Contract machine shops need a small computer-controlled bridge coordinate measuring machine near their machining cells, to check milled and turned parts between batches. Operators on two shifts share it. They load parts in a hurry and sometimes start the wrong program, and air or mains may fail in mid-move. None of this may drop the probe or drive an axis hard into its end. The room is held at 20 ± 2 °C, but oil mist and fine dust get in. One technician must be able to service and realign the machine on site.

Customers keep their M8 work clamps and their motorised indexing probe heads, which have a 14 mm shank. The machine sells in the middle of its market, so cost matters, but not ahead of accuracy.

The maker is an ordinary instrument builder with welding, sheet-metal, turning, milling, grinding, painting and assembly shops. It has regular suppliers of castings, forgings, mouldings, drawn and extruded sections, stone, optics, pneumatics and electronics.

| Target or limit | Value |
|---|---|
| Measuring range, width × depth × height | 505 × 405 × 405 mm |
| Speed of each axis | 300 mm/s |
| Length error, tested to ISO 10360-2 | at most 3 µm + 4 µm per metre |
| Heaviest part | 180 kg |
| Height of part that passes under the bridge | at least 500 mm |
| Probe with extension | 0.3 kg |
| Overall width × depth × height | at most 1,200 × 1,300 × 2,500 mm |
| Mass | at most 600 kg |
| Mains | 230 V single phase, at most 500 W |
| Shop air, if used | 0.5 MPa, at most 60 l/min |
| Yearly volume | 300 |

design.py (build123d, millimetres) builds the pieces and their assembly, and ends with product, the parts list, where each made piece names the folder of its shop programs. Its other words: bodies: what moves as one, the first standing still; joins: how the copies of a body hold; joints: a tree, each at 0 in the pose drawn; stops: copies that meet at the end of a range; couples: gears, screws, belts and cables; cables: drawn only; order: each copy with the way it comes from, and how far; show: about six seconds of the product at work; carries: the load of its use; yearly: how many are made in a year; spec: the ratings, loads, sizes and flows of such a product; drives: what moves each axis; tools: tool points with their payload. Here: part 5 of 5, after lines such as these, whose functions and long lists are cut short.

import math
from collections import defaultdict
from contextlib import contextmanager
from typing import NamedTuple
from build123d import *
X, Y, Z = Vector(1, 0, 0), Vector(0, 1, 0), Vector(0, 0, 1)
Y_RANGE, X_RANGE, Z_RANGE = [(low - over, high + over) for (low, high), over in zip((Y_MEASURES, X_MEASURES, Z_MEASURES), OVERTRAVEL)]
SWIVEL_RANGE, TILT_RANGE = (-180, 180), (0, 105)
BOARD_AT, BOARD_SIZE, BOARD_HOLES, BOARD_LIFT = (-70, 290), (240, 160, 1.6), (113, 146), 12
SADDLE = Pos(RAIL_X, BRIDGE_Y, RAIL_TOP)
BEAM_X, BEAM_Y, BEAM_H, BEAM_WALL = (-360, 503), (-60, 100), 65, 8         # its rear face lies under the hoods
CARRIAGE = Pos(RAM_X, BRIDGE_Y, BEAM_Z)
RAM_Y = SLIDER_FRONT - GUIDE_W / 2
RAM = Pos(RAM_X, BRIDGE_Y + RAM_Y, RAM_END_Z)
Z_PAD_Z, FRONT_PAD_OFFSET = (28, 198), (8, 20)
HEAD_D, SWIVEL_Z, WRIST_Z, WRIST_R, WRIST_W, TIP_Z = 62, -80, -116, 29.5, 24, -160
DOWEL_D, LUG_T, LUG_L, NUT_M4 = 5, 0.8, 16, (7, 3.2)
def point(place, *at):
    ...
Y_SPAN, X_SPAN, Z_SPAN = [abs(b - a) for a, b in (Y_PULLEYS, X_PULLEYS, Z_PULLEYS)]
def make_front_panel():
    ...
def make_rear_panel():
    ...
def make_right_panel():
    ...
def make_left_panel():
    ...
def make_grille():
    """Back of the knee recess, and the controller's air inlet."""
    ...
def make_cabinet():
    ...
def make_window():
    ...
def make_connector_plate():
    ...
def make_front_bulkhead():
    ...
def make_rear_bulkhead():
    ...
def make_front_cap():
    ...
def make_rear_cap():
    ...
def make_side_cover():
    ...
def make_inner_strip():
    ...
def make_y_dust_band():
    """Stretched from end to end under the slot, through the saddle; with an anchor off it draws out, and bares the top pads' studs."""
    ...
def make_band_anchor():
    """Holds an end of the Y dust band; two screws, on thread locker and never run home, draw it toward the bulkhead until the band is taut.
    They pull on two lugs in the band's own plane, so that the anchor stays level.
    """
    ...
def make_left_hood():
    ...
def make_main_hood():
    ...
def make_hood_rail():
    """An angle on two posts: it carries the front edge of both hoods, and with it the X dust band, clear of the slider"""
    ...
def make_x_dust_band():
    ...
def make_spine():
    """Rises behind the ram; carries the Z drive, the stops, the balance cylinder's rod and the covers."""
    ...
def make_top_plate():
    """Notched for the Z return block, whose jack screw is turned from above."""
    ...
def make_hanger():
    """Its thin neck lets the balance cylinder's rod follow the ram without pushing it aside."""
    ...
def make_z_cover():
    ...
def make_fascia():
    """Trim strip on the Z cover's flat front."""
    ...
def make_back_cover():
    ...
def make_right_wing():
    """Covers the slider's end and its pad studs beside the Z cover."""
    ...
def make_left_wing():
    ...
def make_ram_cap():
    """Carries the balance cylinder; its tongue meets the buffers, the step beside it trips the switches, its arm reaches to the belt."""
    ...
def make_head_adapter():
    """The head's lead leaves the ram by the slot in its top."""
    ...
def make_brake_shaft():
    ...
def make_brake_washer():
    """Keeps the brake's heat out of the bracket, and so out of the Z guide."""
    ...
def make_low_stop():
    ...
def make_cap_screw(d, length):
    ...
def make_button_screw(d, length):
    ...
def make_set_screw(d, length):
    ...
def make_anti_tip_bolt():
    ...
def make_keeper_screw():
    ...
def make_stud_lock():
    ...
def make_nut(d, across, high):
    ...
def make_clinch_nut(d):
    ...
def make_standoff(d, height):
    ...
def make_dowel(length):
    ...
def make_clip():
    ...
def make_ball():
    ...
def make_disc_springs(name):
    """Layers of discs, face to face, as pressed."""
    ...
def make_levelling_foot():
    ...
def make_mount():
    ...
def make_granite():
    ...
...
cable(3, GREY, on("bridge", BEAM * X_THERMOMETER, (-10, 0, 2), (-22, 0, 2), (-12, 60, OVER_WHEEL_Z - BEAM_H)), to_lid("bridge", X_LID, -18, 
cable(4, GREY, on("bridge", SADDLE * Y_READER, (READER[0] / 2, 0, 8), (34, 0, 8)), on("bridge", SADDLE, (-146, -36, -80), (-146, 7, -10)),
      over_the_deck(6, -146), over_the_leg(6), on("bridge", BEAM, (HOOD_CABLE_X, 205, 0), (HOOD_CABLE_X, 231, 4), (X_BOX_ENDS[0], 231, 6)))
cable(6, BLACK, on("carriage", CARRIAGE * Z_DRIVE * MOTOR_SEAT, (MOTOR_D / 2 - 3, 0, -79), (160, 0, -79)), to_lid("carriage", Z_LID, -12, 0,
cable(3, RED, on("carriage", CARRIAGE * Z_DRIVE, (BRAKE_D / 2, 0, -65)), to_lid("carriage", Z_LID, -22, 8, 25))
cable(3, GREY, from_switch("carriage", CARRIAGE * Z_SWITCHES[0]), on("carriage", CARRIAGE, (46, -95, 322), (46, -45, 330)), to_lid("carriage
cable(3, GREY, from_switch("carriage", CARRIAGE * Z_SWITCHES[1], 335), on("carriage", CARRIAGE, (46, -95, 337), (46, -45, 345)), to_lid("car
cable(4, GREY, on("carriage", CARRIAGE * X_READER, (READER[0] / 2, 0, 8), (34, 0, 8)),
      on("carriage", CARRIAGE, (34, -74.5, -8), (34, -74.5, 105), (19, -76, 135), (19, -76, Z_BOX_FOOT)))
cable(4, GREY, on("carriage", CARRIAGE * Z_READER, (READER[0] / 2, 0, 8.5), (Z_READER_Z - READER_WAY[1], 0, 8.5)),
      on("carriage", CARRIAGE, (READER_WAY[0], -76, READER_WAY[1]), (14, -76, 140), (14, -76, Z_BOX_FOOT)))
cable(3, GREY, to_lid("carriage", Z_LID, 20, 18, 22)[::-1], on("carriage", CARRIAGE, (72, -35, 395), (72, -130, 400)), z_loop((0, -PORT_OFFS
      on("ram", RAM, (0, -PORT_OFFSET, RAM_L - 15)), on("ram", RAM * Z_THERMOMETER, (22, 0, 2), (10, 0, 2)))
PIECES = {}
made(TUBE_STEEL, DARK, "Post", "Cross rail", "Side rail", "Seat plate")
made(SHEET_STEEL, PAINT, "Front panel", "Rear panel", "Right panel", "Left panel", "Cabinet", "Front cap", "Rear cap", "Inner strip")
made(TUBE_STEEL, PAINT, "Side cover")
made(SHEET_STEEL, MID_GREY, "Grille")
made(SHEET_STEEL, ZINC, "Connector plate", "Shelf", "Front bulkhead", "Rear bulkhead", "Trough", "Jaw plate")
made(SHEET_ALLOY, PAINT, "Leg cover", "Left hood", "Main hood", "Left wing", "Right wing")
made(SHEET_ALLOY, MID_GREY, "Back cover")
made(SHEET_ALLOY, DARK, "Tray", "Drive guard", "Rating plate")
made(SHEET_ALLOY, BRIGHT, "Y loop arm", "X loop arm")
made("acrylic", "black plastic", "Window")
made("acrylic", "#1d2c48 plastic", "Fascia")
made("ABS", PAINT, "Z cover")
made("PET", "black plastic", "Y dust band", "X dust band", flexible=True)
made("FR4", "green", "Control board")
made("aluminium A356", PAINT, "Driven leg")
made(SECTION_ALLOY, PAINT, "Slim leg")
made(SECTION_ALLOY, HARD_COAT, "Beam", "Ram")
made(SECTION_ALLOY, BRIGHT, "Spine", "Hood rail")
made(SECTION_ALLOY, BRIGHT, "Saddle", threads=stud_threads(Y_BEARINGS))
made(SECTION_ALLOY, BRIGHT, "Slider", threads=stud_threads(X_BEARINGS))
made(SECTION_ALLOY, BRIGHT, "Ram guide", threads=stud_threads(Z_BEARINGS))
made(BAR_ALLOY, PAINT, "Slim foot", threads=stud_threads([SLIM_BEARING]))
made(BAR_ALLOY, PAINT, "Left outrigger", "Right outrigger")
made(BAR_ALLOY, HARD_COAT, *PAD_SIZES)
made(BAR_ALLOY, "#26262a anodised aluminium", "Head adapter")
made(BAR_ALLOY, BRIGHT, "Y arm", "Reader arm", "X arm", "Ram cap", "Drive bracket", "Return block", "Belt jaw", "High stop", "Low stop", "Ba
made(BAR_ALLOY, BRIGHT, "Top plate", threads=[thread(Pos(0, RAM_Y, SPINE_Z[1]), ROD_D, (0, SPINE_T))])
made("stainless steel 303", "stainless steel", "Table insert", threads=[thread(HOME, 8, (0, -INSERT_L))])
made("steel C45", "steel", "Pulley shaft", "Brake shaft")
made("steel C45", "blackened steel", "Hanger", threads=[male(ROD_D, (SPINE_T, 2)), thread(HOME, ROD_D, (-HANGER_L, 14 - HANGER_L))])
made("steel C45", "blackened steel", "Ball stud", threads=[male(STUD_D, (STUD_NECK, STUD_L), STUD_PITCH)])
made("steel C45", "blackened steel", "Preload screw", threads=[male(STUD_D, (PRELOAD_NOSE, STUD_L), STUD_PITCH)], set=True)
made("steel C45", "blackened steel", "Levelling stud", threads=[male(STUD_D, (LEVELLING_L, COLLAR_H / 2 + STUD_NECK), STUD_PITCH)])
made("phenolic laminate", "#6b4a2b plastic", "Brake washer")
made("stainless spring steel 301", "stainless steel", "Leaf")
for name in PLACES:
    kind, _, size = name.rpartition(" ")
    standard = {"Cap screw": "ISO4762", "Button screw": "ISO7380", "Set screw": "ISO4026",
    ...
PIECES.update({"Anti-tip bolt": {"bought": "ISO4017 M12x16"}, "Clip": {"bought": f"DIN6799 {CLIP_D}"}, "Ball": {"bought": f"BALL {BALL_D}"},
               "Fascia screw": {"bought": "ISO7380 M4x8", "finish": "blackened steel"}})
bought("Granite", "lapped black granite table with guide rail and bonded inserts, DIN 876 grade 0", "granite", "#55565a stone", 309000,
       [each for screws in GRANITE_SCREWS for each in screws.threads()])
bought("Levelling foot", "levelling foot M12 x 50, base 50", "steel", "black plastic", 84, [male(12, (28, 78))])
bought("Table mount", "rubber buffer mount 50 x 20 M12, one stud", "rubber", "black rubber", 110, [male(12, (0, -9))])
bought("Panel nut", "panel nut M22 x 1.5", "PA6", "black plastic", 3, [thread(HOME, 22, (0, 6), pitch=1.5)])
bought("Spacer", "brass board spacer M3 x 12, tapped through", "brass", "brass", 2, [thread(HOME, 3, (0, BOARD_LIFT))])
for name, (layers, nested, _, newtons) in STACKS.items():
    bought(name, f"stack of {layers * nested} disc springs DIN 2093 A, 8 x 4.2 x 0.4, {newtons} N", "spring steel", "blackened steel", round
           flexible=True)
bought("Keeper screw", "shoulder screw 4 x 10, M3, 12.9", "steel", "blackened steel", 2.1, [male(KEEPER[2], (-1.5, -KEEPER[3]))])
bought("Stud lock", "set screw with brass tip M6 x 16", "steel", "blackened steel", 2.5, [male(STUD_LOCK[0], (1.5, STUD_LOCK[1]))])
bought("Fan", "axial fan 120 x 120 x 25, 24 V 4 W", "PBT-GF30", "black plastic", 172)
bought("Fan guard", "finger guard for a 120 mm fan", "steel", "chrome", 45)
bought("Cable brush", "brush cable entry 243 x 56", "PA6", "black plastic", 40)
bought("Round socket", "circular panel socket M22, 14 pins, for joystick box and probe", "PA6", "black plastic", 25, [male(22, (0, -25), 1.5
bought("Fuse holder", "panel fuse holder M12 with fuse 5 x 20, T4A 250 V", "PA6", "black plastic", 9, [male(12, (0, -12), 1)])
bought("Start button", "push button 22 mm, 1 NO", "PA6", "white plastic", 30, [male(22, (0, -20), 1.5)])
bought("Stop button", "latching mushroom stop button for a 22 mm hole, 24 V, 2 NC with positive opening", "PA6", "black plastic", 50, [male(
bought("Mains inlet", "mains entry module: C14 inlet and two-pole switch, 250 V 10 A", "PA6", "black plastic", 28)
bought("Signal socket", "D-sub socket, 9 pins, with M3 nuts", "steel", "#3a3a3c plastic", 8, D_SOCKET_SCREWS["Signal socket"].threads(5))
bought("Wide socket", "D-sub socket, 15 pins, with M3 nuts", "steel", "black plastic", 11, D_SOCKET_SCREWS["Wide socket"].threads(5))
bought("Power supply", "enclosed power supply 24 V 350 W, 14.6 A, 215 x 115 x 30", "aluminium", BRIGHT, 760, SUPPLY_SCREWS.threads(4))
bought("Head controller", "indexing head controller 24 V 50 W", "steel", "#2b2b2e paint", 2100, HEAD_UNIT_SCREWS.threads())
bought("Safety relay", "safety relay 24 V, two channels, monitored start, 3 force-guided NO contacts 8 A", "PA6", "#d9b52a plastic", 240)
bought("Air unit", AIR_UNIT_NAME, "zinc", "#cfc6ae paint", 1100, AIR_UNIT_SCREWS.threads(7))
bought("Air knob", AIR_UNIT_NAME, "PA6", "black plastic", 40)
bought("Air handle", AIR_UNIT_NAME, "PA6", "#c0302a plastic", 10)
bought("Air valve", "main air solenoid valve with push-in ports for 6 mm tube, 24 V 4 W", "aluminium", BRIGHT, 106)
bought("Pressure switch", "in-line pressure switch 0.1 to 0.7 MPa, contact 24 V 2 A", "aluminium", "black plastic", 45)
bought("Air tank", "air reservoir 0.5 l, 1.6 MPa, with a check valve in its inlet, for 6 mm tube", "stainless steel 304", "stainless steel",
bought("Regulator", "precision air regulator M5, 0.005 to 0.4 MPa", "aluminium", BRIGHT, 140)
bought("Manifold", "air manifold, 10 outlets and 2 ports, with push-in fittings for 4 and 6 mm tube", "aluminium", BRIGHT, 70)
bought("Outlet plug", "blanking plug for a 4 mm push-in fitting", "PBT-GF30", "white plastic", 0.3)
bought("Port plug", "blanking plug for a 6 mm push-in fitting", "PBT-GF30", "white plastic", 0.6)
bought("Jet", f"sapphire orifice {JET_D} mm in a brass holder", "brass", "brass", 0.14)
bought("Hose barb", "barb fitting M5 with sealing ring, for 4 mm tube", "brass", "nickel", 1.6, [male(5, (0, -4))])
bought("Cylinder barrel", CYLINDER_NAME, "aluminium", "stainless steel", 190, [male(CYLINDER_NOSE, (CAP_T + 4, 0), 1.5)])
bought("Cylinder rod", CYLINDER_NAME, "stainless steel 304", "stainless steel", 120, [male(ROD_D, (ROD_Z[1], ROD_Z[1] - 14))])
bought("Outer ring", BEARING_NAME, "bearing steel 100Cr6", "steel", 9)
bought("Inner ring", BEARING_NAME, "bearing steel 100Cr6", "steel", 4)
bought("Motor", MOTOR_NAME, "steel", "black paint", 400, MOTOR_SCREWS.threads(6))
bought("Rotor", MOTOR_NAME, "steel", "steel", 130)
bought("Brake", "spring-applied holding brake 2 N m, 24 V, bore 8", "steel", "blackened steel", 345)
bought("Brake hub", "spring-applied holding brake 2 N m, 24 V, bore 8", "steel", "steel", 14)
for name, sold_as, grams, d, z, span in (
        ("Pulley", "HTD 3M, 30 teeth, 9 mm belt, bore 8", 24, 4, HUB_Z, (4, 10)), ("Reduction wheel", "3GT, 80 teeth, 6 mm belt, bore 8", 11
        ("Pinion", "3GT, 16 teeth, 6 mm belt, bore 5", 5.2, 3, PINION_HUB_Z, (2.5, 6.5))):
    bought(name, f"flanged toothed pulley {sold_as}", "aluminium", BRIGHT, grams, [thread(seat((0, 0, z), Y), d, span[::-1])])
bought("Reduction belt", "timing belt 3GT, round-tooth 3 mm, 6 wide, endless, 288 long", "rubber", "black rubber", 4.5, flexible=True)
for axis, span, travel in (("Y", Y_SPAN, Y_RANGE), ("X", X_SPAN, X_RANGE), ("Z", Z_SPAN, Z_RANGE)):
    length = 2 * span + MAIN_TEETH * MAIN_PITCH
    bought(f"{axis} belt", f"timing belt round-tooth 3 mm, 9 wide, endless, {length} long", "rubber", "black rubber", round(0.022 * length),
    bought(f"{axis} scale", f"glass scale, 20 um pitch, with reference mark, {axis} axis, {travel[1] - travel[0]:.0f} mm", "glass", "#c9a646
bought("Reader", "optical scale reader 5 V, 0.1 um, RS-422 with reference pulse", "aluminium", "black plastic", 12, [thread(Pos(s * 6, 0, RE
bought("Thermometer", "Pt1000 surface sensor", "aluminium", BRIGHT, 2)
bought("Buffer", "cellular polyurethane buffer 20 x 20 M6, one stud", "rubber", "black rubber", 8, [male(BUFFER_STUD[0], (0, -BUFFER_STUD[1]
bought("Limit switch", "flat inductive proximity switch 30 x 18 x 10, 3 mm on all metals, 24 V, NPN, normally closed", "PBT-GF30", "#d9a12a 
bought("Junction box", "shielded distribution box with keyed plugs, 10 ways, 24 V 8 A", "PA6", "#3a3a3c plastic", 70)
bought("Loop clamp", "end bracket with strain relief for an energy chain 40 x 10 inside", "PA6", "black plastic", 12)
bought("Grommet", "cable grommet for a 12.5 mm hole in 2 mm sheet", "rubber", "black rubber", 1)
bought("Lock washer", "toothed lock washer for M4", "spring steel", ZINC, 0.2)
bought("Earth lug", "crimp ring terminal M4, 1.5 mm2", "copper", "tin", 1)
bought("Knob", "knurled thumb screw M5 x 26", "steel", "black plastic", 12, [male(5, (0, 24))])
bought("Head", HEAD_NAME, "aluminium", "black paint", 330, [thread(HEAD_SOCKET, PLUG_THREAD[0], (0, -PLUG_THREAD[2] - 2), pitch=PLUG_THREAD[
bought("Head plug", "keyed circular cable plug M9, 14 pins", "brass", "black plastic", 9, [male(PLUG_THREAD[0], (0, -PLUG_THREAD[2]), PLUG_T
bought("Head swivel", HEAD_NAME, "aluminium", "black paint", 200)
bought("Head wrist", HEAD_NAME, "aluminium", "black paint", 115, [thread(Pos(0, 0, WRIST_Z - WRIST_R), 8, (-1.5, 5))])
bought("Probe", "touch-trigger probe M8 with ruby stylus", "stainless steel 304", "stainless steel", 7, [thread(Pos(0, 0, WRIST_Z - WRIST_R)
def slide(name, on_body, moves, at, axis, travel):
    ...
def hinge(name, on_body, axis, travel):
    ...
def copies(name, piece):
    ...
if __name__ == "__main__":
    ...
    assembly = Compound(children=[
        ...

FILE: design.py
        *copies("Spine", make_spine()),  # Spine
        *copies("Low stop", make_low_stop()),  # Low stop
        *copies("Ram cap", make_ram_cap()),  # Ram cap
        *copies("Top plate", make_top_plate()),  # Top plate
        *copies("Hanger", make_hanger()),  # Hanger
        *copies("Brake shaft", make_brake_shaft()),  # Brake shaft
        *copies("Brake washer", make_brake_washer()),  # Brake washer
        *copies("Head adapter", make_head_adapter()),  # Head adapter
        *copies("Main hood", make_main_hood()),  # Main hood
        *copies("Hood rail", make_hood_rail()),  # Hood rail
        *copies("X dust band", make_x_dust_band()),  # X dust band
        *copies("Left hood", make_left_hood()),  # Left hood
        *copies("Left wing", make_left_wing()),  # Left wing
        *copies("Right wing", make_right_wing()),  # Right wing
        *copies("Z cover", make_z_cover()),  # Z cover
        *copies("Fascia", make_fascia()),  # Fascia
        *copies("Back cover", make_back_cover()),  # Back cover
        *copies("Front bulkhead", make_front_bulkhead()),  # Front bulkhead
        *copies("Rear bulkhead", make_rear_bulkhead()),  # Rear bulkhead
        *copies("Y dust band", make_y_dust_band()),  # Y dust band
        *copies("Band anchor", make_band_anchor()),  # Band anchor
        *copies("Side cover", make_side_cover()),  # Side cover
        *copies("Inner strip", make_inner_strip()),  # Inner strip
        *copies("Left panel", make_left_panel()),  # Left panel
        *copies("Right panel", make_right_panel()),  # Right panel
        *copies("Front panel", make_front_panel()),  # Front panel
        *copies("Grille", make_grille()),  # Grille
        *copies("Cabinet", make_cabinet()),  # Cabinet
        *copies("Window", make_window()),  # Window
        *copies("Rear panel", make_rear_panel()),  # Rear panel
        *copies("Connector plate", make_connector_plate()),  # Connector plate
        *copies("Front cap", make_front_cap()),  # Front cap
        *copies("Rear cap", make_rear_cap()),  # Rear cap
        *copies("Levelling foot", make_levelling_foot()),  # Levelling foot
        *copies("Table mount", make_mount()),  # Table mount
        *copies("Loop clamp", make_loop_clamp()),  # Loop clamp
        *copies("Lock washer", make_lock_washer()),  # Lock washer
        *copies("Earth lug", make_earth_lug()),  # Earth lug
        *copies("Power supply", make_supply()),  # Power supply
        *copies("Head controller", make_head_unit()),  # Head controller
        *copies("Safety relay", make_safety_relay()),  # Safety relay
        *copies("Spacer", make_nut(3, 5.5, BOARD_LIFT)),  # Spacer
        *copies("Granite", make_granite()),  # Granite
        *copies("Y scale", make_scale(Y_RANGE)),  # Y scale
        *copies("Thermometer", make_thermometer()),  # Thermometer
        *copies("Manifold", make_manifold()),  # Manifold
        *copies("Outlet plug", make_blanking_plug(4)),  # Outlet plug
        *copies("Port plug", make_blanking_plug(6)),  # Port plug
        *copies("Jet", make_jet()),  # Jet
        *copies("Hose barb", make_barb()),  # Hose barb
        *copies("Disc springs", make_disc_springs("Disc springs")),  # Disc springs
        *copies("X disc springs", make_disc_springs("X disc springs")),  # X disc springs
        *copies("Y disc springs", make_disc_springs("Y disc springs")),  # Y disc springs
        *copies("Keeper screw", make_keeper_screw()),  # Keeper screw
        *copies("Stud lock", make_stud_lock()),  # Stud lock
        *copies("Reader", make_reader()),  # Reader
        *copies("Outer ring", make_outer_ring()),  # Outer ring
        *copies("Inner ring", make_inner_ring()),  # Inner ring
        *copies("Reduction wheel", make_wheel()),  # Reduction wheel
        *copies("Pulley", make_pulley()),  # Pulley
        *copies("Motor", make_motor()),  # Motor
        *copies("Rotor", make_rotor()),  # Rotor
        *copies("Pinion", make_pinion()),  # Pinion
        *copies("Reduction belt", make_reduction_belt()),  # Reduction belt
        *copies("Y belt", make_main_belt(Y_SPAN)),  # Y belt
        *copies("Buffer", make_buffer()),  # Buffer
        *copies("Limit switch", make_limit_switch()),  # Limit switch
        *copies("X scale", make_scale(X_RANGE)),  # X scale
        *copies("Junction box", make_junction_box()),  # Junction box
        *copies("X belt", make_main_belt(X_SPAN)),  # X belt
        *copies("Z scale", make_scale(Z_RANGE)),  # Z scale
        *copies("Regulator", make_regulator()),  # Regulator
        *copies("Cylinder barrel", make_cylinder_barrel()),  # Cylinder barrel
        *copies("Cylinder rod", make_cylinder_rod()),  # Cylinder rod
        *copies("Brake hub", make_brake_hub()),  # Brake hub
        *copies("Brake", make_brake()),  # Brake
        *copies("Z belt", make_main_belt(Z_SPAN)),  # Z belt
        *copies("Head", make_head()),  # Head
        *copies("Head swivel", make_head_swivel()),  # Head swivel
        *copies("Head wrist", make_head_wrist()),  # Head wrist
        *copies("Head plug", make_head_plug()),  # Head plug
        *copies("Knob", make_knob()),  # Knob
        *copies("Probe", make_probe()),  # Probe
        *copies("Standoff M6x165", make_standoff(6, 165)),  # Standoff M6x165
        *copies("Standoff M6x95", make_standoff(6, 95)),  # Standoff M6x95
        *copies("Standoff M4x20", make_standoff(4, 20)),  # Standoff M4x20
        *copies("Standoff M4x25", make_standoff(4, 25)),  # Standoff M4x25
        *copies("Standoff M4x130", make_standoff(4, 130)),  # Standoff M4x130
        *copies("Standoff M4x125", make_standoff(4, 125)),  # Standoff M4x125
        *copies("Grommet", make_grommet()),  # Grommet
        *copies("Air valve", make_valve()),  # Air valve
        *copies("Pressure switch", make_pressure_switch()),  # Pressure switch
        *copies("Air tank", make_tank()),  # Air tank
        *copies("Air unit", make_air_unit()),  # Air unit
        *copies("Air knob", make_air_knob()),  # Air knob
        *copies("Air handle", make_air_handle()),  # Air handle
        *copies("Round socket", make_round_socket()),  # Round socket
        *copies("Panel nut", make_nut(22, 27, 6)),  # Panel nut
        *copies("Start button", make_start_button()),  # Start button
        *copies("Fuse holder", make_fuse_holder()),  # Fuse holder
        *copies("Mains inlet", make_inlet()),  # Mains inlet
        *copies("Signal socket", make_d_socket("Signal socket")),  # Signal socket
        *copies("Wide socket", make_d_socket("Wide socket")),  # Wide socket
        *copies("Fan", make_fan()),  # Fan
        *copies("Fan guard", make_fan_guard()),  # Fan guard
        *copies("Cable brush", make_brush()),  # Cable brush
        *copies("Stop button", make_stop_button()),  # Stop button
        *copies("Anti-tip bolt", make_anti_tip_bolt()),  # Anti-tip bolt
        *copies("Ball", make_ball()),  # Ball
        *copies("Button screw M3x6", make_button_screw(3, 6)),  # Button screw M3x6
        *copies("Button screw M3x8", make_button_screw(3, 8)),  # Button screw M3x8
        *copies("Button screw M4x14", make_button_screw(4, 14)),  # Button screw M4x14
        *copies("Button screw M4x5", make_button_screw(4, 5)),  # Button screw M4x5
        *copies("Button screw M4x6", make_button_screw(4, 6)),  # Button screw M4x6
        *copies("Button screw M4x8", make_button_screw(4, 8)),  # Button screw M4x8
        *copies("Button screw M6x10", make_button_screw(6, 10)),  # Button screw M6x10
        *copies("Button screw M6x16", make_button_screw(6, 16)),  # Button screw M6x16
        *copies("Cap screw M3x10", make_cap_screw(3, 10)),  # Cap screw M3x10
        *copies("Cap screw M3x12", make_cap_screw(3, 12)),  # Cap screw M3x12
        *copies("Cap screw M3x16", make_cap_screw(3, 16)),  # Cap screw M3x16
        *copies("Cap screw M3x20", make_cap_screw(3, 20)),  # Cap screw M3x20
        *copies("Cap screw M3x25", make_cap_screw(3, 25)),  # Cap screw M3x25
        *copies("Cap screw M3x30", make_cap_screw(3, 30)),  # Cap screw M3x30
        *copies("Cap screw M3x40", make_cap_screw(3, 40)),  # Cap screw M3x40
        *copies("Cap screw M3x8", make_cap_screw(3, 8)),  # Cap screw M3x8
        *copies("Cap screw M4x10", make_cap_screw(4, 10)),  # Cap screw M4x10
        *copies("Cap screw M4x16", make_cap_screw(4, 16)),  # Cap screw M4x16
        *copies("Cap screw M4x20", make_cap_screw(4, 20)),  # Cap screw M4x20
        *copies("Cap screw M4x30", make_cap_screw(4, 30)),  # Cap screw M4x30
        *copies("Cap screw M4x35", make_cap_screw(4, 35)),  # Cap screw M4x35
        *copies("Cap screw M4x40", make_cap_screw(4, 40)),  # Cap screw M4x40
        *copies("Cap screw M4x8", make_cap_screw(4, 8)),  # Cap screw M4x8
        *copies("Cap screw M5x12", make_cap_screw(5, 12)),  # Cap screw M5x12
        *copies("Cap screw M5x16", make_cap_screw(5, 16)),  # Cap screw M5x16
        *copies("Cap screw M5x20", make_cap_screw(5, 20)),  # Cap screw M5x20
        *copies("Cap screw M5x25", make_cap_screw(5, 25)),  # Cap screw M5x25
        *copies("Cap screw M6x16", make_cap_screw(6, 16)),  # Cap screw M6x16
        *copies("Cap screw M6x25", make_cap_screw(6, 25)),  # Cap screw M6x25
        *copies("Cap screw M8x35", make_cap_screw(8, 35)),  # Cap screw M8x35
        *copies("Clinch nut M3", make_clinch_nut(3)),  # Clinch nut M3
        *copies("Clinch nut M4", make_clinch_nut(4)),  # Clinch nut M4
        *copies("Clip", make_clip()),  # Clip
        *copies("Dowel 5x16", make_dowel(16)),  # Dowel 5x16
        *copies("Dowel 5x30", make_dowel(30)),  # Dowel 5x30
        *copies("Fascia screw", make_button_screw(4, 8)),  # Fascia screw
        *copies("Nut M3", make_nut(3, 5.5, 2.4)),  # Nut M3
        *copies("Nut M4", make_nut(4, *NUT_M4)),  # Nut M4
        *copies("Set screw M3x4", make_set_screw(3, 4)),  # Set screw M3x4
        *copies("Set screw M4x10", make_set_screw(4, 10)),  # Set screw M4x10
        *copies("Set screw M4x6", make_set_screw(4, 6)),  # Set screw M4x6
        *copies("Thin nut M12", make_nut(12, 18, 6)),  # Thin nut M12
        *copies("Thin nut M12x1", make_nut(12, 18, 6)),  # Thin nut M12x1
        *copies("Thin nut M6", make_nut(6, 10, 3)),  # Thin nut M6
    ])

product = {
    "name": "Bridge coordinate measuring machine",
    "yearly": 300,
    "pieces": PIECES,
    "bodies": dict(BODIES),
    "joins": JOINS,
    "joints": [
        slide("Y", "frame", "bridge", SADDLE.position, Y, Y_RANGE),
        slide("X", "bridge", "carriage", point(CARRIAGE, 0, 0, BEAM_H / 2), X, X_RANGE),
        slide("Z", "carriage", "ram", point(CARRIAGE, 0, RAM_Y, sum(Z_PAD_Z) / 2), Z, Z_RANGE),
        hinge("swivel", "ram", Z, SWIVEL_RANGE),
        hinge("wrist", "swivel", -X, TILT_RANGE),
        *JOINTS],
    "stops": STOPS,
    "couples": COUPLES,
    "drives": DRIVES + [{"joint": "swivel", "by": head[:2], "rated": 0.45, "peak": 0.6, "speed": 30, "brake": True},
                        {"joint": "wrist", "by": head[1:], "rated": 0.45, "peak": 0.6, "speed": 30, "brake": True}],
    "tools": [{"on": "Probe-1", "at": numbers(point(RAM, 0, 0, TIP_Z)), "payload_kg": 0.3}],

    # Mains, 230 V: inlet and switch, two T4A fuses, power supply; earth to the connector plate's stud, the supply and the frame.
    # 24 V, 14.6 A, from the power supply to the control board, which shares it among four fuses: motors, head, RUN and auxiliaries.
    # Stop circuit: both contacts of the stop button (Y box), each on its own channel of the safety relay, and the pressure switch in
    #   one of them. The relay stays off until the start button is pressed; its three contacts open the first three of these rails.
    # 24 V motor rail, 7.5 A, charged through 22 ohms: one 3 A (6 A peak) bridge each for the Y motor (Y box), the X motor (bridge
    #   box) and the Z motor (carriage box). When RUN drops, a relay shorts each motor, which brakes its slide.
    # 24 V head rail, 3 A: the head controller (2 A), and from it the head's motors and the probe, by a lead down the inside of the ram.
    # 24 V RUN, 2 A: the relays' coils and the Z brake, 0.5 A to lift it and 3 W to hold it (motor trunk).
    # 24 V auxiliaries, 2 A: safety relay, air valve 0.2 A (Y box), fan 0.2 A, six limit switches (two to each box), 5 V converter.
    # 5 V, 2 A: three motor encoders and three scale readers, on RS-422 pairs (Y box, and the signal trunk to the bridge and carriage
    #   boxes). 3.3 V from that: processor, line receivers, joystick, and the 24-bit converter for the thermometers of the three
    #   scales and for the workpiece's, which plugs into the fifth signal socket.
    # In the signal cables from the board to the boxes, the 5 V core and its return are AWG 22; the other cores are AWG 28.
    "cables": CABLES,
    "order": STEPS[0],
    "show": [
        {"move": {"Y": -200, "X": -220, "Z": -120}, "seconds": 1.2},
        {"move": {"Z": -270}, "seconds": 0.7},
        {"move": {"Z": -150}, "seconds": 0.5},
        {"move": {"Y": 140, "X": 200, "swivel": 90, "wrist": 90}, "seconds": 1.6},
        {"move": {"Z": -250, "swivel": -90}, "seconds": 1},
        {"move": {"Y": 0, "X": 0, "Z": 0, "swivel": 0, "wrist": 0}, "seconds": 1.2}],
    "carries": [{"on": granite, "newtons": 1770}],
    "spec": {"size": [1082, 1122, 2225], "grams": 516000, "volts": 230, "watts": 350, "mates": [["Table insert-1", "M8"]]},
}
